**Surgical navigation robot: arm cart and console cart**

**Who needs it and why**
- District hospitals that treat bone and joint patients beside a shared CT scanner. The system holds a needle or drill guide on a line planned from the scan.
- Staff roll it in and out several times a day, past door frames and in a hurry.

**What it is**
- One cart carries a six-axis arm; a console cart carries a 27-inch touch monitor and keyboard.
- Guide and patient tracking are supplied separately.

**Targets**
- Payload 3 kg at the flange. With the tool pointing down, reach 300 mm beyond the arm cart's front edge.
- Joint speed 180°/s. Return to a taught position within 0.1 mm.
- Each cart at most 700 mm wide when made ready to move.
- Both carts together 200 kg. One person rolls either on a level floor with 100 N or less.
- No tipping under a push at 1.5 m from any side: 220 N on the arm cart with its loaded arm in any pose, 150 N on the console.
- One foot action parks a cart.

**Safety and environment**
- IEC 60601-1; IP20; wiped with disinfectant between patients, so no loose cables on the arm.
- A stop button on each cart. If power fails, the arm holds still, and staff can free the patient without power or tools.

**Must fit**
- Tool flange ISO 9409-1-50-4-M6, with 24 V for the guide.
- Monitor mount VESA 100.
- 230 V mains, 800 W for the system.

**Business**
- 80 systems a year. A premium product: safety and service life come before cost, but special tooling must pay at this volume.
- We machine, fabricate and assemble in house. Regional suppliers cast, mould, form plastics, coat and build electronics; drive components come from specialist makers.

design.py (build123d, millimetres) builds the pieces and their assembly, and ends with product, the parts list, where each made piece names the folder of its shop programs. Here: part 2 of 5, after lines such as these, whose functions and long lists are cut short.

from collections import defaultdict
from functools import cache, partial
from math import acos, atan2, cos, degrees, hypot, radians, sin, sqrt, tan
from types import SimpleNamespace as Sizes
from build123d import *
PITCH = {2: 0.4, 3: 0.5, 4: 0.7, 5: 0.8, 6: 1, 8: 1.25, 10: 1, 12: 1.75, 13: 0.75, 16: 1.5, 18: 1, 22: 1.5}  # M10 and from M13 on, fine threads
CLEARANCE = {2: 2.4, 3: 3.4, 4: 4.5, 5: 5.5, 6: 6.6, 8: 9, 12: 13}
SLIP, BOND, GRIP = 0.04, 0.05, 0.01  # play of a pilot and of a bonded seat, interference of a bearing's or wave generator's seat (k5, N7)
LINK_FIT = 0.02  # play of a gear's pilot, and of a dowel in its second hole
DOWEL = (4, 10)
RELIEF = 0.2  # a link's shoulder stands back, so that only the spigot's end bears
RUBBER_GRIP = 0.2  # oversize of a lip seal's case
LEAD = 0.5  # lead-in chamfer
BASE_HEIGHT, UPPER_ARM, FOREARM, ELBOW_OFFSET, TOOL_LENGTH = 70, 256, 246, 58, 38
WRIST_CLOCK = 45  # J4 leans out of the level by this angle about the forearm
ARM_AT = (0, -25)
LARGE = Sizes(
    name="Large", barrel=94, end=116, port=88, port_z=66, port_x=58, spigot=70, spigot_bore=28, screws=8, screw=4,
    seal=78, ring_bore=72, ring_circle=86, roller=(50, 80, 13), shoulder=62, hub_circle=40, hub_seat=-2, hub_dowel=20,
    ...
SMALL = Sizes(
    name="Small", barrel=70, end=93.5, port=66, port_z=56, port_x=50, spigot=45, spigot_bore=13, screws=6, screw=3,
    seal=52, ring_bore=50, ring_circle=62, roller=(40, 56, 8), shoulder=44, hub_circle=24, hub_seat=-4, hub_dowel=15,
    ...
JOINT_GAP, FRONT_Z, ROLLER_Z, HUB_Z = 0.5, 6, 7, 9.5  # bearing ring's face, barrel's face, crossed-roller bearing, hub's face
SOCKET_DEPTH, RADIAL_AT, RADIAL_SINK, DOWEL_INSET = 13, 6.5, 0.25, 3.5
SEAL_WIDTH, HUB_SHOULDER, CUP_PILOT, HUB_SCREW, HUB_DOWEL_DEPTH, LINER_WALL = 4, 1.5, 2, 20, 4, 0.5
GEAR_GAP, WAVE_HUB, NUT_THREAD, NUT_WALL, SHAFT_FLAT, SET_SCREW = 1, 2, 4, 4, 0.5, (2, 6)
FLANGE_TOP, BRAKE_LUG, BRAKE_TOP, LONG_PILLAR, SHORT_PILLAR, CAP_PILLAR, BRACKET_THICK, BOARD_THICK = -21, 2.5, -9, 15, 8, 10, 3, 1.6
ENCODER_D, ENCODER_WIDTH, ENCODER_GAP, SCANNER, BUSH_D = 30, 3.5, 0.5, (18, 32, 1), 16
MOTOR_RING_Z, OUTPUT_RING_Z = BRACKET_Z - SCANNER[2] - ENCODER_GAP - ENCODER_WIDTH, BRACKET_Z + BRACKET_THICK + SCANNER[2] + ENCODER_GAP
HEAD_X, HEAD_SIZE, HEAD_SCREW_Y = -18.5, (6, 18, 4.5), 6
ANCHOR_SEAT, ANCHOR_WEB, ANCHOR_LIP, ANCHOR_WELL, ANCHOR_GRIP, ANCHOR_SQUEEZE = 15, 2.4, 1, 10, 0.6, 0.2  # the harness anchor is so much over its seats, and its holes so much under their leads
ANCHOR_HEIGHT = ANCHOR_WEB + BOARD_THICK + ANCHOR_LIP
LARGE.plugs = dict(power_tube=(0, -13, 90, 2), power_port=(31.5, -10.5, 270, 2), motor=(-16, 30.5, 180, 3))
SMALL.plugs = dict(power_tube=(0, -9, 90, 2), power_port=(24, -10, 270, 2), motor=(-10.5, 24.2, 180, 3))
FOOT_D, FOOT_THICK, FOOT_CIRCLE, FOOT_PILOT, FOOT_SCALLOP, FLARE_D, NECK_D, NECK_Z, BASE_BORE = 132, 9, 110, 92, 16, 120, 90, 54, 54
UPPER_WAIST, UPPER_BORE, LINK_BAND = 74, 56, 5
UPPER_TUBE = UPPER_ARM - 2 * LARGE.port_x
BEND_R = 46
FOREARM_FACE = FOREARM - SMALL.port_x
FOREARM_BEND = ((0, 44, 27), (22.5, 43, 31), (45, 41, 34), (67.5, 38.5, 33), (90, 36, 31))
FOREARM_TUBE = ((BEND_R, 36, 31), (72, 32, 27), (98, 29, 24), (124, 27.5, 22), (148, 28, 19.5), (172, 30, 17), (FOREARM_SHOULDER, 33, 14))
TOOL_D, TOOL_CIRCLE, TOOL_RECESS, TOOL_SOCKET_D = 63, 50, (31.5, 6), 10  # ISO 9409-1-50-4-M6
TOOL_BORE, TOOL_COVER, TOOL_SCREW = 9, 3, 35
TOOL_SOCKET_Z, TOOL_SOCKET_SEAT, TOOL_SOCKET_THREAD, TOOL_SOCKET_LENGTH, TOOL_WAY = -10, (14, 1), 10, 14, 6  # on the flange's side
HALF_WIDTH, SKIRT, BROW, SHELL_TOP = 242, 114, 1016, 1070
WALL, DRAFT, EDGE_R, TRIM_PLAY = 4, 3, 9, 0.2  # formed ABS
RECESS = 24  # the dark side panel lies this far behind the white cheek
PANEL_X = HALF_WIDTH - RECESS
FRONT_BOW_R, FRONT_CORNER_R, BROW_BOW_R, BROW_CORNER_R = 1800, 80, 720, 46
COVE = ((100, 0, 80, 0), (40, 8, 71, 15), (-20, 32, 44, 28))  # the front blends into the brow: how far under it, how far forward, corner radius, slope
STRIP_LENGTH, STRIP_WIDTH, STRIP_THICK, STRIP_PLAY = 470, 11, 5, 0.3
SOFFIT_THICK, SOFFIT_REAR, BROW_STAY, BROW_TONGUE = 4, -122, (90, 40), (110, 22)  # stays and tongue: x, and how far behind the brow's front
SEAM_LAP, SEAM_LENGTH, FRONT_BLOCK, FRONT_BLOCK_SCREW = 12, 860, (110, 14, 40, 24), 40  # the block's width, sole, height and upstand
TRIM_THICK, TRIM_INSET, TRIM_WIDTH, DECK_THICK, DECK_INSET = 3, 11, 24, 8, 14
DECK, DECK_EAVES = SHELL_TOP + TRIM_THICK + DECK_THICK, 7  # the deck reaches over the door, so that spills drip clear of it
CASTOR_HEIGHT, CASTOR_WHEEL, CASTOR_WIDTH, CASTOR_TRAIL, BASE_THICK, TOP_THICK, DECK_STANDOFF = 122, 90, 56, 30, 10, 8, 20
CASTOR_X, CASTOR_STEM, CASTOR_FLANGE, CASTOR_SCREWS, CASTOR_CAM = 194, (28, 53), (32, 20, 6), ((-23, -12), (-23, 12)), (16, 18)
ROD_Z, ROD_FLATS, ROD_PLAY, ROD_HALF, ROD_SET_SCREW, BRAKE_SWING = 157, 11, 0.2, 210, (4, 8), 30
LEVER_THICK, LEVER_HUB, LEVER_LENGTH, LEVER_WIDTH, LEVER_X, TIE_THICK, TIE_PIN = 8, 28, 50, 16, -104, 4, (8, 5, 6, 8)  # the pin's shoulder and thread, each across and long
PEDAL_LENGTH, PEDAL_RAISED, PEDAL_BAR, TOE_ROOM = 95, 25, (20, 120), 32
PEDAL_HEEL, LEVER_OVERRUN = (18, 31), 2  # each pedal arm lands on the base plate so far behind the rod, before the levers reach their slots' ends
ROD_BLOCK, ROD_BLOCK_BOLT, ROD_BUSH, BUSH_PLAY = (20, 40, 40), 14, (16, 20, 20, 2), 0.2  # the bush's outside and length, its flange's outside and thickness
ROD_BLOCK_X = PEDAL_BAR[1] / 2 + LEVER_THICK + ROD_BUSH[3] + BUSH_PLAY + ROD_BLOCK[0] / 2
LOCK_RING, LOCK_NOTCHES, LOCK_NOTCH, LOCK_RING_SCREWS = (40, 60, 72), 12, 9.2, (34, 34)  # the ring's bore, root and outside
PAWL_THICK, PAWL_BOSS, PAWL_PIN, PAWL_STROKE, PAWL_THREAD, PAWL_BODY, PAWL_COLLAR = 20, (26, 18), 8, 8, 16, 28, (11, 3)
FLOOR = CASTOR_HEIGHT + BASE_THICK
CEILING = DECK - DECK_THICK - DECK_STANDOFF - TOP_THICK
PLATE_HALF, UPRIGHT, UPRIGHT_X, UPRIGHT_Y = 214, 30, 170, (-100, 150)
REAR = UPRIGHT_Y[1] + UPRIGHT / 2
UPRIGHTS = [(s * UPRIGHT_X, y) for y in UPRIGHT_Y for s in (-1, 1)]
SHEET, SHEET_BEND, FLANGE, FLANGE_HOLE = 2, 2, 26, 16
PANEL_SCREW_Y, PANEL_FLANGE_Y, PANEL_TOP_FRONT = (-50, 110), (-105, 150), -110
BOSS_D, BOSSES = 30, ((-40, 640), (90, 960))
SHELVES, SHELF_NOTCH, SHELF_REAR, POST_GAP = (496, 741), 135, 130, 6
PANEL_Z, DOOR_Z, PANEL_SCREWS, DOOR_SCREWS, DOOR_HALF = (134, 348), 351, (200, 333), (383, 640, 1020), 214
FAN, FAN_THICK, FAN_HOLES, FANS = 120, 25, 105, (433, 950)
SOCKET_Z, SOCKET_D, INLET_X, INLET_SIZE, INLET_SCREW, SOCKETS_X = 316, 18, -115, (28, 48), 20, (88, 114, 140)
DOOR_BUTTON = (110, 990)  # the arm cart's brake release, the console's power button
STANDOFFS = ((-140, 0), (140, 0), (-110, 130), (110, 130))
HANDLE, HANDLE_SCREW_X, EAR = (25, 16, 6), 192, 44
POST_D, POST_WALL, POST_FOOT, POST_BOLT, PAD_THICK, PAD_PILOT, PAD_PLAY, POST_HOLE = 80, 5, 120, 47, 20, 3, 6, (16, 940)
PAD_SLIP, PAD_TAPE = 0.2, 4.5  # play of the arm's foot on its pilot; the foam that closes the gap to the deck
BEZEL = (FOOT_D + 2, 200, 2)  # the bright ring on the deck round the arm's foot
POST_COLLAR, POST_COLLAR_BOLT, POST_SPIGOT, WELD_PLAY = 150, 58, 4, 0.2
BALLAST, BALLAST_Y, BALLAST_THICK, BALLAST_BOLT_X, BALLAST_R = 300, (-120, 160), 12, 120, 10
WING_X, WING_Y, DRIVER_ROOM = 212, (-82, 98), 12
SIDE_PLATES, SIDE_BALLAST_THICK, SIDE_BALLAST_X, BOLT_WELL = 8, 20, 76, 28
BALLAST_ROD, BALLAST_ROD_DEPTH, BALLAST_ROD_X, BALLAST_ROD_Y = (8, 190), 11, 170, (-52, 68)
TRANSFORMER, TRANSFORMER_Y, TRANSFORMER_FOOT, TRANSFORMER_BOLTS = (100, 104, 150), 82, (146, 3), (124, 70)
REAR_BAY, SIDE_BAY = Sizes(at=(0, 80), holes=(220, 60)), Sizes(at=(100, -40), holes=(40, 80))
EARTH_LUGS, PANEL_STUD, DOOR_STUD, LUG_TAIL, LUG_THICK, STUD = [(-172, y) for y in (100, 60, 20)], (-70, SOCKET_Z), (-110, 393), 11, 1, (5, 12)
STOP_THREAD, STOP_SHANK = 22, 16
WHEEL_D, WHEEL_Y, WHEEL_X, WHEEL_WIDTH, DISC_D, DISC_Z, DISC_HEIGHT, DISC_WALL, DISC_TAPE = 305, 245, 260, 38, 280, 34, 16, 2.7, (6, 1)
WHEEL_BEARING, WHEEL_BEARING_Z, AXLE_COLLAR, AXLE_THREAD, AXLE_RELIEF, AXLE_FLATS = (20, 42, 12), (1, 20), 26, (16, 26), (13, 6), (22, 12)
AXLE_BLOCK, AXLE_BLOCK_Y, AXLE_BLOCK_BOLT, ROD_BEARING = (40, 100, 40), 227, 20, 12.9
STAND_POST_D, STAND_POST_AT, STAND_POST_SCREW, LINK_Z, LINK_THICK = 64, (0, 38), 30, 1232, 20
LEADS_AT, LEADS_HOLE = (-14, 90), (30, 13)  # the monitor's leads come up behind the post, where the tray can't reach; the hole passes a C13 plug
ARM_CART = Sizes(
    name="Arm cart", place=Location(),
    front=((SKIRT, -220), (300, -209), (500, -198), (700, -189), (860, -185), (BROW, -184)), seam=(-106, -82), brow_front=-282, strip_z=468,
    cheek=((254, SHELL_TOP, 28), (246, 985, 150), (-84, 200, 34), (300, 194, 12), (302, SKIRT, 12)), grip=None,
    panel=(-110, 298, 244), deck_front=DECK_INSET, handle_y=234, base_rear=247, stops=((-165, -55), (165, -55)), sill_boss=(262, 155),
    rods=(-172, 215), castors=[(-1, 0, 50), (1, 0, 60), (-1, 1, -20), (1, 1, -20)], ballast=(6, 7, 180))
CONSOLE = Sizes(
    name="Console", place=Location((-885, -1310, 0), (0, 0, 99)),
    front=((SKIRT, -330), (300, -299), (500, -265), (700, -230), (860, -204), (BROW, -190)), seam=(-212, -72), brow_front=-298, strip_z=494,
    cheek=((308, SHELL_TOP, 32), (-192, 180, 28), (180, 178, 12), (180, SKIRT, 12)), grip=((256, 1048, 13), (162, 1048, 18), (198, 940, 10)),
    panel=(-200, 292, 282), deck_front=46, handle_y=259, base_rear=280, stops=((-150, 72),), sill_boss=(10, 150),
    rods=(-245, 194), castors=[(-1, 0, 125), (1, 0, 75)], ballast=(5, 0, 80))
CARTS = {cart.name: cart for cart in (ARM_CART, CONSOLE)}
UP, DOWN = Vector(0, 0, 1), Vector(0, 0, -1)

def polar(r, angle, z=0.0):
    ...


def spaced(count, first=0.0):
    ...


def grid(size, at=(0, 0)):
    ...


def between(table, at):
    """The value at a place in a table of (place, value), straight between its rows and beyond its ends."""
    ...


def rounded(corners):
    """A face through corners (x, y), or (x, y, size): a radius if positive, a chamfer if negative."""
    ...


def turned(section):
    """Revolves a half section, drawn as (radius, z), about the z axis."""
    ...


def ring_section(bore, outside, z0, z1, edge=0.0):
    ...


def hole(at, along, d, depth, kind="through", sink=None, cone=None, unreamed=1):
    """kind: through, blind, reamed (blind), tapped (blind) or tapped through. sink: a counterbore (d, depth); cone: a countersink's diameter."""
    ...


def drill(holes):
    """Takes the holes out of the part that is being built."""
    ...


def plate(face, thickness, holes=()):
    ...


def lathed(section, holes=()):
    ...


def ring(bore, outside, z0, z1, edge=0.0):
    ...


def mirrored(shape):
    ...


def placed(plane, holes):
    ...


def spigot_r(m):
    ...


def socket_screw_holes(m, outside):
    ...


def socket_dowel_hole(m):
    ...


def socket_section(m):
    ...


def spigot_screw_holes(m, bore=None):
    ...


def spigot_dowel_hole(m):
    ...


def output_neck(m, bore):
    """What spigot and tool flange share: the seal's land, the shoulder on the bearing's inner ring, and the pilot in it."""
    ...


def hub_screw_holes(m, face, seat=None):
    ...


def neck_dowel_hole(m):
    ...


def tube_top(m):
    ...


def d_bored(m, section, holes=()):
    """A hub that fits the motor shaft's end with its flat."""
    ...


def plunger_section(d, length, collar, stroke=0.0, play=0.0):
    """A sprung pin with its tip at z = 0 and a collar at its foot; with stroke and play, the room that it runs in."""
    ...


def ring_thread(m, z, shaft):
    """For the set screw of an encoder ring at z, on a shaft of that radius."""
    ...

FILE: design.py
def ring_threads(m):
    return {"motor": ring_thread(m, MOTOR_RING_Z, m.shaft_end / 2 - SHAFT_FLAT), "output": ring_thread(m, OUTPUT_RING_Z, m.tube / 2)}


def make_motor_encoder_ring(m):
    return d_bored(m, ring_section(0, ENCODER_D, m.end + MOTOR_RING_Z, m.end + MOTOR_RING_Z + ENCODER_WIDTH), [ring_threads(m)["motor"]])


def make_output_encoder_ring(m):
    return lathed(ring_section(m.tube + LINK_FIT, ENCODER_D, m.end + OUTPUT_RING_Z, tube_top(m)), [ring_threads(m)["output"]])


def make_scanner(screw_hole):
    """An inductive encoder's coil ring with its electronics. It reads the whole circle, so a ring that runs off centre gives no false angle, and the brake's field doesn't reach it."""
    with BuildPart() as part:
        turned(ring_section(*SCANNER[:2], 0, SCANNER[2]))
        with Locations((HEAD_X, 0)):
            Box(*HEAD_SIZE, align=(Align.CENTER, Align.CENTER, Align.MIN))
        drill([hole((HEAD_X, s * HEAD_SCREW_Y, 0), UP, screw_hole, HEAD_SIZE[2]) for s in (-1, 1)])
    return part.part


def make_tube_bush(m):
    return ring(m.tube + 0.08, BUSH_D + SLIP, 0, BRACKET_THICK, 0.3)


def make_liner_bush(m):
    """Slit, and put round the harness once its plugs are through. Free, it is 1 wider than the cable tube's bore, and so springs against it; with the anchors, it keeps the twisting leads off the metal."""
    with BuildPart() as part:
        turned(ring_section(m.tube_bore - 2 * LINER_WALL, m.tube_bore + SLIP, HUB_Z - 1, tube_top(m)))
        Box(m.tube, 0.3, 2 * m.end, align=(Align.MIN, Align.CENTER, Align.MIN), mode=Mode.SUBTRACT)
    return part.part


# ================================================================ arm: base, links and tool flange
def base_section():
    floor, socket = BASE_HEIGHT - SOCKET_DEPTH, LARGE.spigot / 2
    return rounded([(FOOT_PILOT / 2, 0, -LEAD), (FOOT_D / 2, 0, -LEAD), (FOOT_D / 2, FOOT_THICK, -1), (FLARE_D / 2, FOOT_THICK), (NECK_D / 2, NECK_Z - 6, 50), (NECK_D / 2, BASE_HEIGHT, -0.3),
                    (socket, BASE_HEIGHT, -LEAD), (socket, floor), (BASE_BORE / 2, floor, -LEAD), (BASE_BORE / 2, NECK_Z - 8), (FOOT_PILOT / 2, PAD_PILOT + 2)])


FOOT_BOLTS, FOOT_DOWEL = [polar(FOOT_CIRCLE / 2, a) for a in spaced(4, 45)], polar(FOOT_CIRCLE / 2, 0)


def base_bolt_holes():
    return [hole(p + UP * FOOT_THICK, DOWN, CLEARANCE[6], FOOT_THICK) for p in FOOT_BOLTS]


def base_dowel_hole():
    return [hole(FOOT_DOWEL, UP, DOWEL[0] + 0.2, DOWEL[1] / 2 + 0.6, "blind")]


def make_arm_base():
    with BuildPart() as part:
        turned(base_section())
        with BuildSketch(Plane.XY.offset(FOOT_THICK)):
            with Locations(FOOT_BOLTS):
                Circle(FOOT_SCALLOP / 2)
        extrude(amount=BASE_HEIGHT, mode=Mode.SUBTRACT)
        drill(base_bolt_holes() + base_dowel_hole() + placed(Plane.XY.offset(BASE_HEIGHT), socket_screw_holes(LARGE, NECK_D) + socket_dowel_hole(LARGE)))
    return part.part


UPPER_END = Plane((0, 0, UPPER_TUBE), x_dir=(-1, 0, 0), z_dir=(0, 0, -1))


def upper_arm_section():
    """A waisted tube with a spigot at each end."""
    spigot, rim, bore, top, flare = spigot_r(LARGE), LARGE.port / 2, UPPER_BORE / 2, UPPER_TUBE, 42
    half = [(bore, -SOCKET_DEPTH, -LEAD), (spigot, -SOCKET_DEPTH, -LEAD), (spigot, RELIEF), (rim, RELIEF, -0.3), (rim, LINK_BAND, 20), (UPPER_WAIST / 2, flare, 280)]
    return rounded(half + [(r, top - z, *size) for r, z, *size in half[::-1]])


def make_upper_arm():
    ends = spigot_screw_holes(LARGE, UPPER_BORE) + spigot_dowel_hole(LARGE)
    return lathed(upper_arm_section(), ends + placed(UPPER_END, ends))


WRIST_END = Plane((FOREARM_FACE, 0, -ELBOW_OFFSET), x_dir=(0, cos(radians(WRIST_CLOCK)), sin(radians(WRIST_CLOCK))), z_dir=(-1, 0, 0))
ELBOW_END = Plane((0, 0, 0), x_dir=(-1, 0, 0), z_dir=(0, 0, 1))  # the dowel sits on the outer side of the bend
WRIST_BORE = 2 * FOREARM_TUBE[-1][2]


@cache
def forearm_body(inner):
    """Bend and tapered tube, from the elbow's socket to the wrist's shoulder; or the room in them."""
    start = BEND_R - ELBOW_OFFSET
    bend = [(Plane((BEND_R * (1 - cos(radians(a))), 0, start - BEND_R * sin(radians(a))), x_dir=(0, 1, 0), z_dir=(sin(radians(a)), 0, -cos(radians(a)))), radii) for a, *radii in FOREARM_BEND]
    tube = [(Plane((x, 0, -ELBOW_OFFSET), x_dir=(0, 1, 0), z_dir=(1, 0, 0)), radii) for x, *radii in FOREARM_TUBE]
    first, second = (Solid.make_loft([Wire.make_circle(radii[inner], plane) for plane, radii in stations]) for stations in (bend, tube))
    return first + second


def forearm_holes():
    return socket_screw_holes(LARGE, LARGE.port) + placed(WRIST_END, spigot_screw_holes(SMALL, WRIST_BORE))


def make_forearm():
    spigot = rounded([(0, RELIEF), (spigot_r(SMALL), RELIEF), (spigot_r(SMALL), -SOCKET_DEPTH, -LEAD), (0, -SOCKET_DEPTH)])
    with BuildPart() as part:
        add(forearm_body(False))
        turned(ring_section(0, LARGE.port, BEND_R - ELBOW_OFFSET, 0))
        add(WRIST_END * Solid.revolve(Plane.XZ * spigot, 360, Axis.Z))
        revolve(Plane.XZ * socket_section(LARGE), Axis.Z, mode=Mode.SUBTRACT)
        add(forearm_body(True), mode=Mode.SUBTRACT)
        with BuildSketch(WRIST_END.offset(RELIEF)):
            Circle(WRIST_BORE / 2)
        extrude(amount=-SOCKET_DEPTH - RELIEF, mode=Mode.SUBTRACT)
        drill(forearm_holes() + placed(ELBOW_END, socket_dowel_hole(LARGE)) + placed(WRIST_END, spigot_dowel_hole(SMALL)))
    return part.part


TOOL_FLOOR, TOOL_SEAT, TOOL_BODY_R = TOOL_RECESS[1] + TOOL_COVER - TOOL_LENGTH, SMALL.hub_seat + HUB_SCREW - TOOL_SCREW, SMALL.barrel / 2 - 1
TOOL_SOCKET = Plane((0, TOOL_BODY_R - TOOL_SOCKET_SEAT[1], TOOL_SOCKET_Z), x_dir=(1, 0, 0), z_dir=(0, -1, 0))


def tool_flange_section():
    face, seat = -TOOL_LENGTH, HUB_Z - ANCHOR_HEIGHT
    return rounded([(TOOL_BORE / 2, TOOL_FLOOR), (TOOL_RECESS[0] / 2, TOOL_FLOOR), (TOOL_RECESS[0] / 2, face, -LEAD), (TOOL_D / 2, face, -1), (TOOL_D / 2, face + 7),
                    (TOOL_BODY_R, face + 11), (TOOL_BODY_R, 0, -0.3), (spigot_r(SMALL), 0), *output_neck(SMALL, ANCHOR_SEAT), (ANCHOR_SEAT / 2, seat), (TOOL_BORE / 2, seat)])


def tool_flange_holes():
    return ([hole(polar(TOOL_CIRCLE / 2, a, -TOOL_LENGTH), UP, 6, 10, "tapped") for a in spaced(4, 45)] + [hole(polar(TOOL_CIRCLE / 2, 0, -TOOL_LENGTH), UP, 6, 7, "reamed")]
            + hub_screw_holes(SMALL, TOOL_FLOOR, TOOL_SEAT))


def tool_socket_holes():
    """The socket's seat and thread, and the way on to the bore, between two screws."""
    mouth = Vector(0, TOOL_BODY_R, TOOL_SOCKET_Z)
    return [hole(mouth, TOOL_SOCKET.z_dir, TOOL_SOCKET_D, TOOL_SOCKET_LENGTH, "tapped", sink=TOOL_SOCKET_SEAT), hole(mouth, TOOL_SOCKET.z_dir, TOOL_WAY, TOOL_BODY_R - 2)]


def make_tool_flange():
    return lathed(tool_flange_section(), tool_flange_holes() + neck_dowel_hole(SMALL) + tool_socket_holes())


def make_flange_cover():
    """Closes the bore and the screws' wells, so that the recess keeps its whole depth and wipes clean"""
    return ring(0, TOOL_RECESS[0] + 3 * RUBBER_GRIP, 0, TOOL_COVER)


def make_tool_socket():
    """M8 socket for the needle guide's supply and signals, on z = 0"""
    thread = TOOL_SOCKET_D / 2
    return lathed(rounded([(0, 0), (3.5, 0), (3.5, -3), (6.5, -3, -LEAD), (6.5, 0), (thread, 0), (thread, TOOL_SOCKET_THREAD), (4, TOOL_SOCKET_THREAD),
                           (4, TOOL_SOCKET_LENGTH, -LEAD), (0, TOOL_SOCKET_LENGTH)]))


# ================================================================ carts: the white shell
# The one-piece shell is four formed panels, bonded in a jig over lap strips; its seams are filled and sanded before the top coat
def seam_y(cart, z):
    return between(((SKIRT, cart.seam[0]), (BROW, cart.seam[1])), z)


def bowed(front, bow_r, corner_r, at_y, rear, inset=0.0, draft=0, slope=0):
    """A plan with a bowed front and round corners, the cart's width at at_y, its sides opening by draft toward the rear. slope: of the front, square to which the inset is taken."""
    lean, front = radians(draft), front + inset / cos(radians(slope)) - inset
    bow_y, reach = front + bow_r, bow_r - corner_r
    off = HALF_WIDTH * cos(lean) + (at_y - bow_y) * -sin(lean) - corner_r
    along = -sqrt(reach**2 - off**2)
    centre = Vector(off * cos(lean) + along * sin(lean), bow_y - off * sin(lean) + along * cos(lean))
    out, side, r = (centre - Vector(0, bow_y)).normalized(), Vector(cos(lean), -sin(lean)), corner_r - inset
    a, m, b = centre + out * r, centre + (out + side).normalized() * r, centre + side * r
    end = Vector(b.X + (rear - b.Y) * tan(lean), rear)
    left = lambda p: Vector(-p.X, p.Y)
    return Face(Wire([Edge.make_three_point_arc(left(a), (0, front + inset), a), Edge.make_three_point_arc(a, m, b), Edge.make_line(b, end), Edge.make_line(end, left(end)),
                      Edge.make_line(left(end), left(b)), Edge.make_three_point_arc(left(b), left(m), left(a))]))


@cache
def front_body(name, inset, rear):
    """The bowed, leaning front as a solid that runs past its trim lines."""
    cart = CARTS[name]
    section = lambda z, forward=0, corner=FRONT_CORNER_R, slope=0: (
        Pos(0, 0, z) * bowed(between(cart.front, z) - forward, FRONT_BOW_R, corner, seam_y(cart, z), rear, inset, DRAFT, slope)).outer_wire()
    front = Solid.make_loft([section(z) for z in (SKIRT - 30, *(z for z, _ in cart.front[1:-2]), BROW - COVE[0][0])])
    return front + Solid.make_loft([section(BROW - under, *sizes) for under, *sizes in COVE])


def strip_plane(cart):
    """On the front, in the middle of the orange strip; x runs up the strip, z points out of the cart."""
    low, high = (Vector(0, between(cart.front, cart.strip_z + s * 180), cart.strip_z + s * 180) for s in (-1, 1))
    return Plane((low + high) / 2, x_dir=high - low, z_dir=Vector(1, 0, 0).cross(high - low))


def strip_slot(cart):
    """The slot's length, upright, as it is routed from the front."""
    plane = strip_plane(cart)
    return STRIP_LENGTH * plane.x_dir.Z + 2 * STRIP_THICK * abs(plane.x_dir.Y) + 2 * STRIP_PLAY


def make_front_shell(cart):
    with BuildPart() as part:
        add(front_body(cart.name, 0, 0))
        add(front_body(cart.name, WALL, 10), mode=Mode.SUBTRACT)
        with BuildSketch(Plane.YZ):
            add(rounded([(-400, SKIRT), (cart.seam[0], SKIRT), (cart.seam[1], BROW - BOND), (-400, BROW - BOND)]))
        extrude(amount=2 * HALF_WIDTH, both=True, mode=Mode.INTERSECT)
        with BuildSketch(Plane.XZ):
            with Locations((0, cart.strip_z)):
                SlotOverall(strip_slot(cart), STRIP_WIDTH + STRIP_PLAY, rotation=90)
        extrude(amount=400, mode=Mode.SUBTRACT)
    return part.part


def make_strip():
    with BuildPart() as part:
        with BuildSketch():
            SlotOverall(STRIP_LENGTH, STRIP_WIDTH)
        extrude(amount=STRIP_THICK)
    return part.part


def tray(outline, height, inset):
    """A formed tray's body: the outline drawn up with draft, its top edge rounded; with inset, the room under a wall of that thickness."""
    with BuildPart(mode=Mode.PRIVATE) as part:
        with BuildSketch():
            add(outline)
            if inset:
                offset(amount=-inset)
        extrude(amount=height - inset, dir=UP)
        draft(part.faces().sort_by(Axis.Z)[1:-1], Plane.XY, DRAFT)
        fillet(part.faces().sort_by(Axis.Z)[-1].edges(), EDGE_R - inset)
    return part.part


def cheek_outline(cart):
    with BuildSketch(mode=Mode.PRIVATE) as outline:
        add(rounded([(cart.seam[0] - 40, SKIRT, 12), (cart.seam[0] - 40, SHELL_TOP, 12), *cart.cheek]))
        if cart.grip:
            add(rounded(cart.grip), mode=Mode.SUBTRACT)
    return outline.face()


def cheek_seam(cart):
    return [(seam_y(cart, SKIRT - 20), SKIRT - 20), (cart.seam[1], BROW), (cart.seam[1], SHELL_TOP + 20)]


@cache
def right_cheek(name):
    """Lying flat: x is the cart's y, y its height, and z points out of its side."""
    cart = CARTS[name]
    with BuildPart() as part:
        add(tray(cheek_outline(cart), RECESS, 0))
        add(tray(cheek_outline(cart), RECESS, WALL), mode=Mode.SUBTRACT)
        extrude(rounded([(-400, SKIRT - 20), *cheek_seam(cart), (-400, SHELL_TOP + 20)]), 2 * RECESS, both=True, mode=Mode.SUBTRACT)
        split(bisect_by=Plane.XY.offset(TRIM_PLAY))
    return part.part


def make_right_cheek(cart):
    return right_cheek(cart.name)


def make_left_cheek(cart):
    return mirrored(right_cheek(cart.name))


def top_plan(cart, inset, rear, front_inset=None):
    shift = 0 if front_inset is None else front_inset - inset
    return bowed(cart.brow_front + shift, BROW_BOW_R, BROW_CORNER_R, 0, rear, inset)


def brow_outline(cart):
    face = top_plan(cart, 0, cart.seam[1] + 50)
    return face.fillet_2d(20, face.vertices().group_by(Axis.Y)[-1])


def make_brow(cart):
    with BuildPart() as part:
        add(tray(brow_outline(cart), SHELL_TOP - BROW, 0))
        add(tray(brow_outline(cart), SHELL_TOP - BROW, WALL), mode=Mode.SUBTRACT)
        split(bisect_by=Plane.XZ.offset(TRIM_PLAY - cart.seam[1]))
        split(bisect_by=Plane.XY.offset(TRIM_PLAY))
        if cart is ARM_CART:
            drill([cut(FOOT_D + PAD_PLAY, ARM_AT, SHELL_TOP - BROW)])
    return part.part


def brow_stays(cart):
    return [(s * BROW_STAY[0], cart.brow_front + BROW_STAY[1]) for s in (-1, 1)]


def make_soffit(cart):
    """Bonded in the brow's mouth, and screwed to two stays under the top plate."""
    with BuildPart() as part:
        with BuildSketch():
            add(top_plan(cart, WALL + SOFFIT_THICK * tan(radians(DRAFT)), cart.seam[1] - SEAM_LAP))
            with Locations((0, SOFFIT_REAR + 100)):
                RectangleRounded(2 * PANEL_X + 8, 200, 5, mode=Mode.SUBTRACT)
            with Locations(brow_stays(cart)):
                Circle(CLEARANCE[4] / 2, mode=Mode.SUBTRACT)
        extrude(amount=SOFFIT_THICK, dir=UP)
    return part.part


def seam_strip_face():
    """Laps a seam from inside; the half toward -x follows the front shell's draft"""
    return rounded([(-SEAM_LAP, SEAM_LAP * tan(radians(DRAFT))), (0, 0), (SEAM_LAP, 0), (SEAM_LAP, WALL), (-SEAM_LAP, WALL)])


def make_seam_strip():
    with BuildPart() as part:
        extrude(seam_strip_face(), SEAM_LENGTH / 2, both=True)
    return part.part


def seam_plane(cart, side):
    """In the middle of a seam, on the shell's inside; z runs along it, y points into the cart."""
    low, high = (Vector(side * (HALF_WIDTH - WALL), y, z) for y, z in zip(cart.seam, (SKIRT, BROW)))
    way = (high - low).normalized() * side
    return Plane((low + high) / 2, x_dir=Vector(-side, 0, 0).cross(way), z_dir=way)


def front_block_screws(cart):
    return [(s * FRONT_BLOCK_SCREW, cart.rods[0] - 20) for s in (-1, 1)]


def make_front_block(cart):
    """Bonded behind the front shell and screwed on the base plate, which so takes a knock"""
    (width, sole, height, upstand), front, rear = FRONT_BLOCK, between(cart.front, FLOOR), cart.rods[0] - 10
    with BuildPart() as part:
        with BuildSketch(Plane.YZ):
            add(rounded([(front - 10, FLOOR), (rear, FLOOR), (rear, FLOOR + sole), (front + upstand, FLOOR + sole, 4), (front + upstand, FLOOR + height), (front - 10, FLOOR + height)]))
        extrude(amount=width / 2, both=True)
        add(front_body(cart.name, WALL, 10), mode=Mode.INTERSECT)
        drill([hole((*p, FLOOR), UP, 5, 10) for p in front_block_screws(cart)])
    return part.part


def cheek_bosses(cart):
    return [*BOSSES, cart.sill_boss]


def boss_section():
    """Bonded inside a cheek; takes a heat-set insert."""
    return rounded([(2.5, 0), (BOSS_D / 2, 0, -LEAD), (BOSS_D / 2, RECESS - WALL, -LEAD), (2.5, RECESS - WALL)])


def make_cheek_boss():
    return lathed(boss_section())


def make_insert():
    return ring(4, 5, -8, 0)


# ================================================================ carts: deck and handle
def make_trim(cart):
    with BuildPart() as part:
        with BuildSketch():
            add(top_plan(cart, TRIM_INSET, REAR + DECK_EAVES - 2))
            add(top_plan(cart, TRIM_INSET + TRIM_WIDTH, REAR - TRIM_WIDTH, cart.deck_front + TRIM_WIDTH), mode=Mode.SUBTRACT)
        extrude(amount=TRIM_THICK, dir=UP)
    return part.part


def deck_face(cart):
    face = top_plan(cart, DECK_INSET, REAR + DECK_EAVES, cart.deck_front)
    return face.fillet_2d(6, face.vertices().group_by(Axis.Y)[-1])


def cut(d, at, thickness):
    return hole((*at, thickness), DOWN, d, thickness)


def tapped(d, at, thickness):
    return hole((*at, thickness), DOWN, d, thickness, "tapped through")


STAND_POST_SCREWS = grid((STAND_POST_SCREW, STAND_POST_SCREW), STAND_POST_AT)

def deck_holes(cart):
    own = ([cut(FOOT_D + PAD_PLAY, ARM_AT, DECK_THICK)] if cart is ARM_CART else
           [cut(LEADS_HOLE[0], LEADS_AT, DECK_THICK), *(cut(CLEARANCE[5], p, DECK_THICK) for p in STAND_POST_SCREWS)])
    return own + [hole((*p, 0), UP, 4, 5.1, "tapped") for p in STANDOFFS] + [cut(STOP_THREAD + 0.3, p, DECK_THICK) for p in cart.stops]


def make_deck(cart):
    return plate(deck_face(cart), DECK_THICK, deck_holes(cart))


def make_foot_bezel():
    return ring(*BEZEL[:2], 0, BEZEL[2])


HANDLE_HALF = PANEL_X - 0.5


def handle_holes():
    return [hole((s * HANDLE_SCREW_X, 0, -HANDLE[1] / 2), UP, 5, 10, "tapped") for s in (-1, 1)]


def make_handle():
    with BuildPart() as part:
        with BuildSketch(Plane.YZ):
            RectangleRounded(*HANDLE)
        extrude(amount=HANDLE_HALF, both=True)
        drill(handle_holes())
    return part.part


def make_stop_button():
    """Mushroom head with two break contacts, for a 22 mm hole; the deck's top is z = 0."""
    return lathed(rounded([(0, 32), (20, 30, 4), (20, 20, 1), (11, 18), (11, 8), (15, 8, -1), (15, 0), (STOP_THREAD / 2, 0), (STOP_THREAD / 2, -STOP_SHANK), (10, -STOP_SHANK), (10, -44, -1), (0, -44)]))


# ================================================================ carts: frame
def base_face(cart):
    """Round the front castors, with a nose between them, room for a toe under the pedal, and a slot for each brake lever, whose rear end stops the raised pedal."""
    (front, rear), corner, inner = cart.rods, PLATE_HALF - CASTOR_X, 150
    nose, toe, lean = front - 34, rear + TOE_ROOM, radians(BRAKE_SWING / 2)
    right = [(inner - 20, nose, 20), (inner + 10, front - corner, 20), (PLATE_HALF, front - corner, corner), (PLATE_HALF, cart.base_rear, 3)]
    right += [(inner, cart.base_rear, 3), (inner, toe, 10)] if cart.base_rear > toe else []
    with BuildSketch(mode=Mode.PRIVATE) as face:
        add(rounded(right + [(-x, y, r) for x, y, r in right[::-1]]))
        with Locations([(LEVER_X + LEVER_THICK / 2, y - LEVER_OVERRUN / 2) for y in cart.rods]):
            RectangleRounded(LEVER_THICK + 4, 2 * (ROD_Z - CASTOR_HEIGHT) * tan(lean) + LEVER_WIDTH / cos(lean) + LEVER_OVERRUN, 1, mode=Mode.SUBTRACT)
    return face.face()


def castor_frames(cart):
    """On the floor under each stem; x points out of the cart's side."""
    return [Pos(side * CASTOR_X, cart.rods[rod]) * Rot(0, 0, 90 - side * 90) for side, rod, _ in cart.castors]


def castor_screws(cart):
    return [tuple((frame * Pos(*p)).position)[:2] for frame in castor_frames(cart) for p in CASTOR_SCREWS]


PANEL_SCREWS_XY = [(s * (PANEL_X - FLANGE_HOLE), y) for s in (-1, 1) for y in PANEL_SCREW_Y]
POST_BOLTS, COLLAR_BOLTS = grid((2 * POST_BOLT, 2 * POST_BOLT), ARM_AT), grid((2 * POST_COLLAR_BOLT, 2 * POST_COLLAR_BOLT), ARM_AT)
BALLAST_BOLTS = [(s * BALLAST_BOLT_X, ARM_AT[1]) for s in (-1, 1)]
BALLAST_RODS = [(s * BALLAST_ROD_X, y) for s in (-1, 1) for y in BALLAST_ROD_Y]
TRANSFORMER_SCREWS = grid(TRANSFORMER_BOLTS, (0, TRANSFORMER_Y))
AXLE_BLOCK_X = PLATE_HALF - AXLE_BLOCK[0] / 2
AXLE_BOLTS = [(s * AXLE_BLOCK_X, WHEEL_Y + t * AXLE_BLOCK_BOLT) for s in (-1, 1) for t in (-1, 1)]


def rod_block_bolts(cart):
    return grid((2 * ROD_BLOCK_X, 2 * ROD_BLOCK_BOLT), (0, cart.rods[1]))


def base_holes(cart):
    threads = [(8, BALLAST_BOLTS + (POST_BOLTS if cart is ARM_CART else AXLE_BOLTS)), (6, rod_block_bolts(cart)), (4, PANEL_SCREWS_XY), (5, EARTH_LUGS)]
    plain = [(8, UPRIGHTS), (6, castor_screws(cart)), (4, front_block_screws(cart))]
    stems = [cut(CASTOR_STEM[0] + 0.4, tuple(frame.position)[:2], BASE_THICK) for frame in castor_frames(cart)]
    return stems + [cut(CLEARANCE[d], p, BASE_THICK) for d, places in plain for p in places] + [tapped(d, p, BASE_THICK) for d, places in threads for p in places]


def make_base_plate(cart):
    return plate(base_face(cart), BASE_THICK, base_holes(cart))


def top_face(cart):
    """With a tongue that reaches into the brow, and two ears at the rear for the handle."""
    front, ear = UPRIGHT_Y[0] - UPRIGHT / 2 - 3, cart.handle_y + 12
    right = [(BROW_TONGUE[0], cart.brow_front + BROW_TONGUE[1], 15), (BROW_TONGUE[0], front, 15), (PLATE_HALF, front, 8), (PLATE_HALF, ear, 6), (PLATE_HALF - EAR, ear, 6), (PLATE_HALF - EAR, REAR, 2)]
    return rounded(right + [(-x, y, r) for x, y, r in right[::-1]])


def top_holes(cart):
    own = [(FOOT_D + PAD_PLAY, [ARM_AT]), (CLEARANCE[8] + 2, COLLAR_BOLTS)] if cart is ARM_CART else [(LEADS_HOLE[0], [LEADS_AT])]
    plain = [*own, (CLEARANCE[8], UPRIGHTS), (CLEARANCE[4], STANDOFFS), (STOP_THREAD + 4, cart.stops), (CLEARANCE[5], [(s * HANDLE_SCREW_X, cart.handle_y) for s in (-1, 1)])]
    return [cut(d, p, TOP_THICK) for d, places in plain for p in places] + [tapped(4, p, TOP_THICK) for p in PANEL_SCREWS_XY + brow_stays(cart)]


def make_top_plate(cart):
    return plate(top_face(cart), TOP_THICK, top_holes(cart))


def upright_face():
    """Extruded section: four voids round a cross whose arms take the screws."""
    with BuildSketch(mode=Mode.PRIVATE) as face:
        RectangleRounded(UPRIGHT, UPRIGHT, 2)
        Circle((8 - PITCH[8]) / 2, mode=Mode.SUBTRACT)
        with GridLocations(17, 17, 2, 2):
            RectangleRounded(8, 8, 1.5, mode=Mode.SUBTRACT)
    return face.face()


UPRIGHT_LENGTH = CEILING - FLOOR


def upright_holes():
    ends = [hole((0, 0, 0), UP, 8, 20, "tapped through"), hole((0, 0, UPRIGHT_LENGTH), DOWN, 8, 20, "tapped through")]
    shelves = [hole((s * UPRIGHT / 2, 0, z - FLANGE_HOLE - FLOOR), (-s, 0, 0), 4, 7.5, "tapped") for z in SHELVES for s in (-1, 1)]
    return ends + shelves + [hole((0, UPRIGHT / 2, z - FLOOR), (0, -1, 0), 4, 7.5, "tapped") for z in PANEL_SCREWS + DOOR_SCREWS]


def make_upright():
    return plate(upright_face(), UPRIGHT_LENGTH, upright_holes())


def wing_corners(inner):
    """From x = inner to the side panel, with a driver's way down to both of the panel's screws."""
    (front, rear), x, y = WING_Y, PANEL_X - FLANGE_HOLE - DRIVER_ROOM, PANEL_SCREW_Y[0] + DRIVER_ROOM
    return [(inner, front), (x, front), (x, y), (WING_X, y), (WING_X, rear), (inner, rear)]


def ballast_face(wide=False):
    right = [(BALLAST / 2, BALLAST_Y[0]), *(wing_corners(BALLAST / 2) if wide else []), (BALLAST / 2, BALLAST_Y[1])]
    with BuildSketch(mode=Mode.PRIVATE) as face:
        add(rounded([(x, y, BALLAST_R) for x, y in right] + [(-x, y, BALLAST_R) for x, y in right[::-1]]))
        with Locations(ARM_AT):
            RectangleRounded(POST_FOOT + 4, POST_FOOT + 4, 8, mode=Mode.SUBTRACT)
    return face.face()


def ballast_holes():
    return [cut(CLEARANCE[8], p, BALLAST_THICK) for p in BALLAST_BOLTS] + [tapped(5, p, BALLAST_THICK) for p in TRANSFORMER_SCREWS]


def make_ballast():
    return plate(ballast_face(), BALLAST_THICK, ballast_holes())


def wide_ballast_holes():
    return ballast_holes() + [tapped(BALLAST_ROD[0], p, BALLAST_THICK) for p in BALLAST_RODS]


def make_wide_ballast():
    return plate(ballast_face(wide=True), BALLAST_THICK, wide_ballast_holes())


def side_ballast_blank():
    """On the right wing, and turned over on the left. The well takes the head of the ballast's bolt, and lets a key down to it."""
    rods = [cut(CLEARANCE[BALLAST_ROD[0]], (BALLAST_ROD_X, y), SIDE_BALLAST_THICK) for y in BALLAST_ROD_Y]
    return rounded([(x, y, BALLAST_R) for x, y in wing_corners(SIDE_BALLAST_X)]), SIDE_BALLAST_THICK, [cut(BOLT_WELL, BALLAST_BOLTS[1], SIDE_BALLAST_THICK), *rods]


def make_side_ballast():
    return plate(*side_ballast_blank())


def post_foot_face():
    with BuildSketch(mode=Mode.PRIVATE) as face:
        RectangleRounded(POST_FOOT, POST_FOOT, 8)
    return face.face()


def post_foot_holes():
    return [cut(POST_D + WELD_PLAY, (0, 0), BASE_THICK)] + [cut(CLEARANCE[8], p, BASE_THICK) for p in grid((2 * POST_BOLT, 2 * POST_BOLT))]


def make_post_foot():
    return plate(post_foot_face(), BASE_THICK, post_foot_holes())


def post_collar_face():
    with BuildSketch(mode=Mode.PRIVATE) as face:
        RectangleRounded(POST_COLLAR, POST_COLLAR, 12)
    return face.face()


def post_collar_holes():
    return [cut(POST_D + WELD_PLAY, (0, 0), BASE_THICK)] + [tapped(8, p, BASE_THICK) for p in grid((2 * POST_COLLAR_BOLT, 2 * POST_COLLAR_BOLT))]


def make_post_collar():
    """Ties the post's head to the top plate, and so to uprights, side panels and door."""
    return plate(post_collar_face(), BASE_THICK, post_collar_holes())


POST_LENGTH = DECK - PAD_THICK - FLOOR


def post_holes():
    return [hole((0, POST_D / 2, POST_HOLE[1] - FLOOR), (0, -1, 0), POST_HOLE[0], POST_WALL + 2)]


def make_arm_post():
    return lathed(ring_section(POST_D - 2 * POST_WALL, POST_D, 0, POST_LENGTH), post_holes())


def pad_section():
    """The arm's mounting plate, centred in the post and welded; its top is z = 0."""
    pilot, spigot, low = (FOOT_PILOT - PAD_SLIP) / 2, POST_D / 2 - POST_WALL - WELD_PLAY, -PAD_THICK - POST_SPIGOT
    return rounded([(0, low), (spigot, low, -1), (spigot, -PAD_THICK), (FOOT_D / 2, -PAD_THICK, -1), (FOOT_D / 2, 0, -LEAD), (pilot, 0), (pilot, PAD_PILOT, -LEAD), (0, PAD_PILOT)])


def pad_holes():
    return ([hole(p, DOWN, 6, 13, "tapped") for p in FOOT_BOLTS] + [hole(FOOT_DOWEL, DOWN, DOWEL[0], DOWEL[1] / 2, "reamed")]
            + [hole((0, 0, PAD_PILOT), DOWN, 16, PAD_THICK + PAD_PILOT + POST_SPIGOT, "tapped through")])


def make_arm_pad():
    return lathed(pad_section(), pad_holes())


def make_pad_tape():
    """Squeezed by a third between the mounting plate and the deck."""
    return ring(FOOT_D + BOND, FOOT_D + 2 * PAD_TAPE, -DECK_THICK, 0)


def make_base_connector():
    return lathed(rounded([(0, 14), (7, 14, -1), (7, 4), (11, 4, -1), (11, 0), (8, 0), (8, -16), (6.5, -16), (6.5, -30, -1), (0, -30)]))


def make_grommet(hole_d, bore):
    """Split, so that it goes round the leads after their plugs have passed."""
    stem = hole_d / 2 + 0.3
    return lathed(rounded([(bore / 2, -POST_WALL - 1.5), (stem, -POST_WALL - 1.5, -LEAD), (stem, 0), (stem + 2, 0), (stem + 2, 2, -LEAD), (bore / 2, 2)]))


# ================================================================ carts: sheet metal
# A folded piece is a web on z = 0 with flanges that stand up from its edges. A flange runs from a to b, the web on its left, with holes at distances from a.
SETBACK = SHEET + SHEET_BEND


def folded(web, flanges):
    angle = rounded([(0, 0), (SETBACK, 0, SETBACK), (SETBACK, FLANGE), (SHEET_BEND, FLANGE), (SHEET_BEND, SHEET, SHEET_BEND), (0, SHEET)])
    with BuildPart() as part:
        extrude(web, SHEET, dir=UP)
        for a, b, holes in flanges:
            a, run = Vector(a), Vector(b) - Vector(a)
            out = run.normalized().cross(UP)
            extrude(Plane(a, x_dir=out, z_dir=-run) * angle, run.length, dir=run)
            if holes:
                drill([hole(a + run.normalized() * s + out * SETBACK + UP * FLANGE_HOLE, -out, CLEARANCE[4], SHEET) for s in holes])
    return part.part


def side_panel_blank(cart):
    """The left panel's web and flanges: x is the cart's y, y its height."""
    low, high, (f0, f1), (front, rear_low, rear_high) = FLOOR + SETBACK, CEILING - SETBACK, PANEL_FLANGE_Y, cart.panel
    with BuildSketch(mode=Mode.PRIVATE) as web:
        add(rounded([(front, low, 2), (rear_low, low, 6), (rear_high, high, 20), (PANEL_TOP_FRONT, high, 2)]))
        with Locations(cheek_bosses(cart)):
            Circle(CLEARANCE[4] / 2, mode=Mode.SUBTRACT)
        if cart.grip:
            add(rounded([(y, min(z, high - 6), r) for y, z, r in cart.grip]), mode=Mode.SUBTRACT)
            with Locations((WHEEL_Y, low)):
                SlotCenterToCenter(WHEEL_D - 2 * low, AXLE_COLLAR + 4, rotation=90, mode=Mode.SUBTRACT)
            with Locations((cart.rods[1], ROD_Z)):
                Circle(ROD_BEARING / 2 + 2, mode=Mode.SUBTRACT)
    return web.face(), [((f0, low), (f1, low), [y - f0 for y in PANEL_SCREW_Y]), ((f1, high), (f0, high), [f1 - y for y in PANEL_SCREW_Y])]


def make_left_panel(cart):
    return folded(*side_panel_blank(cart))


def make_right_panel(cart):
    return mirrored(folded(*side_panel_blank(cart)))


def shelf_blank():
    """Upside down, with a notch for the post and one for the cables."""
    side, front, post = UPRIGHT_X - UPRIGHT / 2 - SETBACK, UPRIGHT_Y[0] - UPRIGHT / 2, POST_D / 2 + POST_GAP
    right = [(post, ARM_AT[1] + post, 30), (post, front, 5), (side, front), (side, REAR - 2), (SHELF_NOTCH, REAR - 2, 3), (SHELF_NOTCH, SHELF_REAR, 8)]
    with BuildSketch(mode=Mode.PRIVATE) as web:
        add(rounded(right + [(-x, y, *r) for x, y, *r in right[::-1]]))
        with Locations(grid(REAR_BAY.holes, REAR_BAY.at) + [(s * x, y) for s in (-1, 1) for x, y in grid(SIDE_BAY.holes, SIDE_BAY.at)]):
            Circle(CLEARANCE[4] / 2, mode=Mode.SUBTRACT)
    return web.face(), [((side, front), (side, REAR - 2), [y - front for y in UPRIGHT_Y]), ((-side, REAR - 2), (-side, front), [REAR - 2 - y for y in UPRIGHT_Y])]


def make_shelf():
    return folded(*shelf_blank())


def door_blank():
    """Seen from behind: x is the cart's -x, y its height. Its lower edge is folded out as a roof over the inlet and the sockets."""
    ear, low = PLATE_HALF - EAR - 3, DOOR_Z + SETBACK
    right = [(DOOR_HALF, low, 0), (DOOR_HALF, CEILING - SETBACK - 2, 3), (ear, CEILING - SETBACK - 2, 2), (ear, SHELL_TOP - 1, 3)]
    with BuildSketch(mode=Mode.PRIVATE) as web:
        add(rounded(right + [(-x, y, r) for x, y, r in right[::-1]]))
        with Locations([(s * UPRIGHT_X, z) for s in (-1, 1) for z in DOOR_SCREWS] + [p for z in FANS for p in grid((FAN_HOLES, FAN_HOLES), (0, z))]):
            Circle(CLEARANCE[4] / 2, mode=Mode.SUBTRACT)
        for (x, z), d in ((DOOR_STUD, STUD[0]), (DOOR_BUTTON, SOCKET_D + 0.4)):
            with Locations((-x, z)):
                Circle(d / 2, mode=Mode.SUBTRACT)
        for z in FANS:
            for step in range(-5, 6):
                with Locations((0, z + 9 * step)):
                    SlotOverall(2 * round(sqrt(56**2 - (9 * step) ** 2)), 5, mode=Mode.SUBTRACT)
    return web.face(), [((-DOOR_HALF, low), (DOOR_HALF, low), [])]


def make_door():
    return folded(*door_blank())


INLET_SCREWS = [(INLET_X + s * INLET_SCREW, SOCKET_Z) for s in (-1, 1)]


def connector_panel_face():
    with BuildSketch(mode=Mode.PRIVATE) as face:
        with Locations((0, sum(PANEL_Z) / 2)):
            RectangleRounded(2 * DOOR_HALF, PANEL_Z[1] - PANEL_Z[0], 3)
        with Locations([(s * UPRIGHT_X, z) for s in (-1, 1) for z in PANEL_SCREWS]):
            Circle(CLEARANCE[4] / 2, mode=Mode.SUBTRACT)
        with Locations((INLET_X, SOCKET_Z)):
            RectangleRounded(INLET_SIZE[0] + 0.6, INLET_SIZE[1] + 0.6, 2, mode=Mode.SUBTRACT)
        with Locations([(x, SOCKET_Z) for x in SOCKETS_X]):
            Circle(SOCKET_D / 2 + 0.2, mode=Mode.SUBTRACT)
        with Locations(INLET_SCREWS):
            Circle(CLEARANCE[3] / 2, mode=Mode.SUBTRACT)
        with Locations(PANEL_STUD):
            Circle(STUD[0] / 2, mode=Mode.SUBTRACT)
    return face.face()


def make_connector_panel():
    return plate(connector_panel_face(), SHEET)


# ================================================================ carts: bought electrics
def make_inlet():
    """IEC 60320 C14 with switch, fuses and filter; the panel's face is z = 0, the body below."""
    with BuildPart() as part:
        with BuildSketch():
            RectangleRounded(2 * INLET_SCREW + 10, INLET_SIZE[1] + 8, 4)
        extrude(amount=3)
        with BuildSketch():
            RectangleRounded(*INLET_SIZE, 2)
        extrude(amount=-37)
        with BuildSketch(Plane.XY.offset(3)):
            with Locations((0, 11)):
                RectangleRounded(24, 17, 3)
        extrude(amount=-16, mode=Mode.SUBTRACT)
        with Locations((0, -13, 4)):
            Box(19, 12, 2)
        drill([cut(CLEARANCE[3], (s * INLET_SCREW, 0), 3) for s in (-1, 1)])
    return part.part


def make_panel_socket():
    return lathed(rounded([(0, -6), (6, -6), (6, 3), (11, 3, -1), (11, 0), (SOCKET_D / 2, 0), (SOCKET_D / 2, -12), (8, -12), (8, -22, -1), (0, -22)]))


def make_push_button():
    """Sealed, in a collar that guards it against a brush; the panel's face is z = 0."""
    return lathed(rounded([(0, 2), (7, 2), (7, 4), (11, 4, -1), (11, 0), (SOCKET_D / 2, 0), (SOCKET_D / 2, -12), (8, -12), (8, -22, -1), (0, -22)]))


def make_panel_nut(d):
    with BuildPart() as part:
        with BuildSketch():
            RegularPolygon(d / 2 + 2, 6, major_radius=False, rotation=30)
            Circle(d / 2, mode=Mode.SUBTRACT)
        extrude(amount=-3)
    return part.part


def make_fan():
    """Frame, hub and blades as one"""
    with BuildPart() as part:
        with BuildSketch():
            RectangleRounded(FAN, FAN, 6)
            Circle(57, mode=Mode.SUBTRACT)
            Circle(21)
            with PolarLocations(39, 7):
                Rectangle(40, 9, rotation=15)
        extrude(amount=FAN_THICK)
        drill([hole((*p, 0), UP, CLEARANCE[4], FAN_THICK) for p in grid((FAN_HOLES, FAN_HOLES))])
    return part.part


def make_transformer():
    with BuildPart() as part:
        Box(TRANSFORMER_FOOT[0], TRANSFORMER[1], TRANSFORMER_FOOT[1], align=(Align.CENTER, Align.CENTER, Align.MIN))
        with BuildSketch():
            RectangleRounded(*TRANSFORMER[:2], 10)
        extrude(amount=TRANSFORMER[2])
        drill([cut(CLEARANCE[5], p, TRANSFORMER_FOOT[1]) for p in grid(TRANSFORMER_BOLTS)])
    return part.part


def make_case(size, bay):
    """A supply, relay or computer in its own case, with cooling grooves, tapped from below."""
    with BuildPart() as part:
        with BuildSketch():
            RectangleRounded(*size[:2], 4)
        extrude(amount=size[2])
        with BuildSketch(Plane.XY.offset(size[2])):
            with GridLocations(size[0] / 7, 1, 6, 1):
                Rectangle(size[0] / 20, size[1] - 30)
        extrude(amount=-3, mode=Mode.SUBTRACT)
        drill([hole((*p, 0), UP, 4, 9) for p in grid(bay.holes)])
    return part.part


def make_earth_lug():
    with BuildPart() as part:
        with BuildSketch():
            with Locations((0, 5)):
                SlotOverall(20, 10, rotation=90)
            Circle(2.65, mode=Mode.SUBTRACT)
        extrude(amount=LUG_THICK)
    return part.part


def make_earth_stud():
    return ring(0, STUD[0], 0, STUD[1], 0.3)


# ================================================================ carts: castors and wheels
# A twin-wheel castor for central locking: a cam in its stem locks swivel and wheels. Its origin is on the floor under the stem, and the wheels trail toward +x.
SWIVEL_TOP, CASTOR_WEB = 108, 9
CASTOR_AXLE = Plane((CASTOR_TRAIL, 0, CASTOR_WHEEL / 2), x_dir=(1, 0, 0), z_dir=(0, 1, 0))


def rod_plane(x=0.0, y=0.0):
    """Across a brake rod: x points to the rear, y up, z along the rod."""
    return Plane((x, y, ROD_Z), x_dir=(0, 1, 0), z_dir=(1, 0, 0))


def make_castor_stem():
    (d, length), (inward, half, thick), collar = CASTOR_STEM, CASTOR_FLANGE, 17
    with BuildPart() as part:
        turned(rounded([(0, CASTOR_HEIGHT + length), (d / 2, CASTOR_HEIGHT + length, -1), (d / 2, CASTOR_HEIGHT - 1), (collar - 1, CASTOR_HEIGHT - 1), (collar - 1, SWIVEL_TOP), (7, SWIVEL_TOP), (7, SWIVEL_TOP - 10),
                        (9, SWIVEL_TOP - 10), (9, SWIVEL_TOP - 14), (0, SWIVEL_TOP - 14)]))
        with BuildSketch(Plane.XY.offset(CASTOR_HEIGHT)):
            add(rounded([(-inward, -half, 6), (collar, -half, collar), (collar, half, collar), (-inward, half, 6)]))
        extrude(amount=-thick)
        drill([hole((*p, CASTOR_HEIGHT), DOWN, 6, thick) for p in CASTOR_SCREWS] + placed(rod_plane(), [hole((0, 0, -d / 2), UP, CASTOR_CAM[0] + 0.1, d)]))
    return part.part


def make_castor_cam():
    with BuildPart() as part:
        with BuildSketch():
            Circle(CASTOR_CAM[0] / 2)
            RegularPolygon((ROD_FLATS + ROD_PLAY / 2) / 2, 6, major_radius=False, mode=Mode.SUBTRACT)
        extrude(amount=CASTOR_CAM[1] / 2, both=True)
    return part.part


def make_castor_body():
    with BuildPart() as part:
        with BuildSketch(Plane.XZ):
            add(rounded([(-19, SWIVEL_TOP - 1), (-19, 60, 20), (CASTOR_TRAIL, 14, 20), (CASTOR_TRAIL + 48, 50, 20), (CASTOR_TRAIL + 20, SWIVEL_TOP - 1, 30)]))
        extrude(amount=CASTOR_WEB, both=True)
        turned(ring_section(0, 40, CASTOR_WHEEL + 1, SWIVEL_TOP, 2))
        revolve(Plane.XZ * rounded([(0, SWIVEL_TOP), (7.05, SWIVEL_TOP), (7.05, SWIVEL_TOP - 9.9), (9.05, SWIVEL_TOP - 9.9), (9.05, SWIVEL_TOP - 14.1), (0, SWIVEL_TOP - 14.1)]), Axis.Z, mode=Mode.SUBTRACT)
        drill(placed(CASTOR_AXLE, [hole((0, 0, -CASTOR_WEB), UP, 12.1, 2 * CASTOR_WEB)]))
    return part.part


def make_castor_wheels():
    half = [(6, CASTOR_WEB + 0.3), (CASTOR_WHEEL / 2, CASTOR_WEB + 0.3, 3), (CASTOR_WHEEL / 2, CASTOR_WIDTH / 2, 5), (32, CASTOR_WIDTH / 2), (32, CASTOR_WIDTH / 2 - 3), (0, CASTOR_WIDTH / 2 - 3)]
    return lathed(rounded(half + [(r, -z, *size) for r, z, *size in half[::-1]]))


def make_castor_cap():
    return lathed(rounded([(0, 0), (32, 0), (32, 4, 1.5), (0, 6)]))


# The brake's pieces are drawn released, across their rod, whose flats lie level
LEVER_END, PEDAL_END = polar(LEVER_LENGTH, BRAKE_SWING / 2 - 90), polar(PEDAL_LENGTH, PEDAL_RAISED)
AXLE_FROM_ROD = Vector(WHEEL_Y - CONSOLE.rods[1], WHEEL_D / 2 - ROD_Z)
NOSE_R = sum(LOCK_RING[1:]) / 4
# The pawl's pin meets the flank of a notch on the tangent from the rod, so that the wheel's torque can't lift the pedal
NOTCH_ANGLE = degrees(atan2(-AXLE_FROM_ROD.Y, -AXLE_FROM_ROD.X) - acos(NOSE_R / AXLE_FROM_ROD.length))
PAWL_TURN = Rot(0, 0, NOTCH_ANGLE - 90 + BRAKE_SWING)  # x runs along that tangent
PAWL_MOUTH = Vector(sqrt(AXLE_FROM_ROD.length**2 - NOSE_R**2), LOCK_RING[1] / 2 + LEAD + PAWL_STROKE - NOSE_R, PAWL_THICK / 2)
PAWL_PLUNGER = Plane(PAWL_TURN * Plane(PAWL_MOUTH, x_dir=(1, 0, 0), z_dir=(0, -1, 0)).location)  # z points at the ring


def make_brake_rod(half):
    with BuildPart() as part:
        with BuildSketch():
            RegularPolygon(ROD_FLATS / 2, 6, major_radius=False)
        extrude(amount=half, both=True)
    return part.part


def lever_face(*arms):
    """A hub for the rod, and arms (from, to, width)."""
    with BuildSketch(mode=Mode.PRIVATE) as face:
        Circle(LEVER_HUB / 2)
        for a, b, width in arms:
            SlotCenterPoint((Vector(a) + b) / 2, b, width)
        RegularPolygon((ROD_FLATS + ROD_PLAY) / 2, 6, major_radius=False, mode=Mode.SUBTRACT)
    return face.face()


def lever_set_screw(side=1, thickness=LEVER_THICK):
    return hole((0, side * LEVER_HUB / 2, thickness / 2), (0, -side, 0), ROD_SET_SCREW[0], (LEVER_HUB - ROD_FLATS) / 2, "tapped through")


def brake_lever_blank():
    return lever_face(((0, 0), LEVER_END, LEVER_WIDTH)), LEVER_THICK, [tapped(TIE_PIN[2], tuple(LEVER_END)[:2], LEVER_THICK), lever_set_screw()]


def pedal_arm_blank():
    """Its heel lands flat on the base plate. A tread of 800 N then pulls the rod up with 1000 N beside each bearing, and bends it with 120 MPa."""
    (near, far), sole = PEDAL_HEEL, FLOOR - ROD_Z
    heel = Rot(0, 0, BRAKE_SWING) * rounded([(LEVER_HUB / 4, -LEVER_HUB / 4), (near, sole, 1), (far, sole, 1), (far + near, -LEVER_HUB / 4)])
    return (lever_face(((0, 0), PEDAL_END, PEDAL_BAR[0])) + heel).face(), LEVER_THICK, [cut(CLEARANCE[8], tuple(PEDAL_END)[:2], LEVER_THICK), lever_set_screw()]


def pawl_blank():
    """Carries a sprung pin. If that meets a tooth it gives way, so the pedal still goes home, and it drops into the next notch as soon as the wheel turns."""
    (width, height), (x, y, _) = PAWL_BOSS, PAWL_MOUTH
    with BuildSketch(mode=Mode.PRIVATE) as face:
        Circle(LEVER_HUB / 2)
        add(PAWL_TURN * rounded([(5, -10), (x / 2, y, 8), (x + width / 2, y, 3), (x + width / 2, y + height, 3), (x / 2, y + height, 8), (-5, 10)]))
    thread = placed(PAWL_PLUNGER, [hole((0, 0, -height), UP, PAWL_THREAD, height, "tapped through")])
    return face.face(), PAWL_THICK, [cut(ROD_FLATS, (0, 0), PAWL_THICK), lever_set_screw(-1, PAWL_THICK), *thread]


def tie_rod_blank(cart):
    length = cart.rods[1] - cart.rods[0]
    with BuildSketch(mode=Mode.PRIVATE) as face:
        SlotCenterPoint((length / 2, 0), (length, 0), LEVER_WIDTH)
    return face.face(), TIE_THICK, [cut(TIE_PIN[0] + 0.3, (x, 0), TIE_THICK) for x in (0, length)]


def lock_ring_blank():
    """On each large wheel. The notches have parallel flanks, so the wheel's torque can't push the pin out."""
    (bore, root, outside), half = LOCK_RING, LOCK_NOTCH / 2
    notch = [(outside / 2, -half, 0.8), (root / 2, -half, 0.8), (root / 2, half, 0.8), (outside / 2, half, 0.8)]
    face = rounded([(*tuple(Vector(x, y).rotate(Axis.Z, a))[:2], r) for a in spaced(LOCK_NOTCHES, NOTCH_ANGLE) for x, y, r in notch])
    return face, LEVER_THICK, [cut(bore, (0, 0), LEVER_THICK)] + [cut(CLEARANCE[4], p, LEVER_THICK) for p in grid(LOCK_RING_SCREWS)]


def make_brake_lever():
    return plate(*brake_lever_blank())


def make_pedal_arm():
    return plate(*pedal_arm_blank())


def on_rod(blank):
    """With the hexagon for the brake's rod."""
    with BuildPart() as part:
        add(blank)
        with BuildSketch():
            RegularPolygon((ROD_FLATS + ROD_PLAY / 2) / 2, 6, major_radius=False)
        extrude(amount=ROD_HALF, both=True, mode=Mode.SUBTRACT)
    return part.part


def make_pawl():
    return on_rod(plate(*pawl_blank()))


def make_pawl_plunger():
    """Its mouth is z = 0; the spring behind the pin is left off"""
    with BuildPart() as part:
        turned(ring_section(0, PAWL_THREAD, -PAWL_BOSS[1], 0))
        with BuildSketch(Plane.XY.offset(-PAWL_BODY)):
            RegularPolygon(PAWL_THREAD / 2 + 1.5, 6, major_radius=False)
        extrude(amount=PAWL_BODY - PAWL_BOSS[1])
        revolve(Plane.XZ * plunger_section(PAWL_PIN, 2 * PAWL_STROKE, PAWL_COLLAR, PAWL_STROKE, SLIP), Axis.Z, mode=Mode.SUBTRACT)
    return part.part


def make_pawl_pin():
    return lathed(plunger_section(PAWL_PIN, 3 * PAWL_STROKE, PAWL_COLLAR))
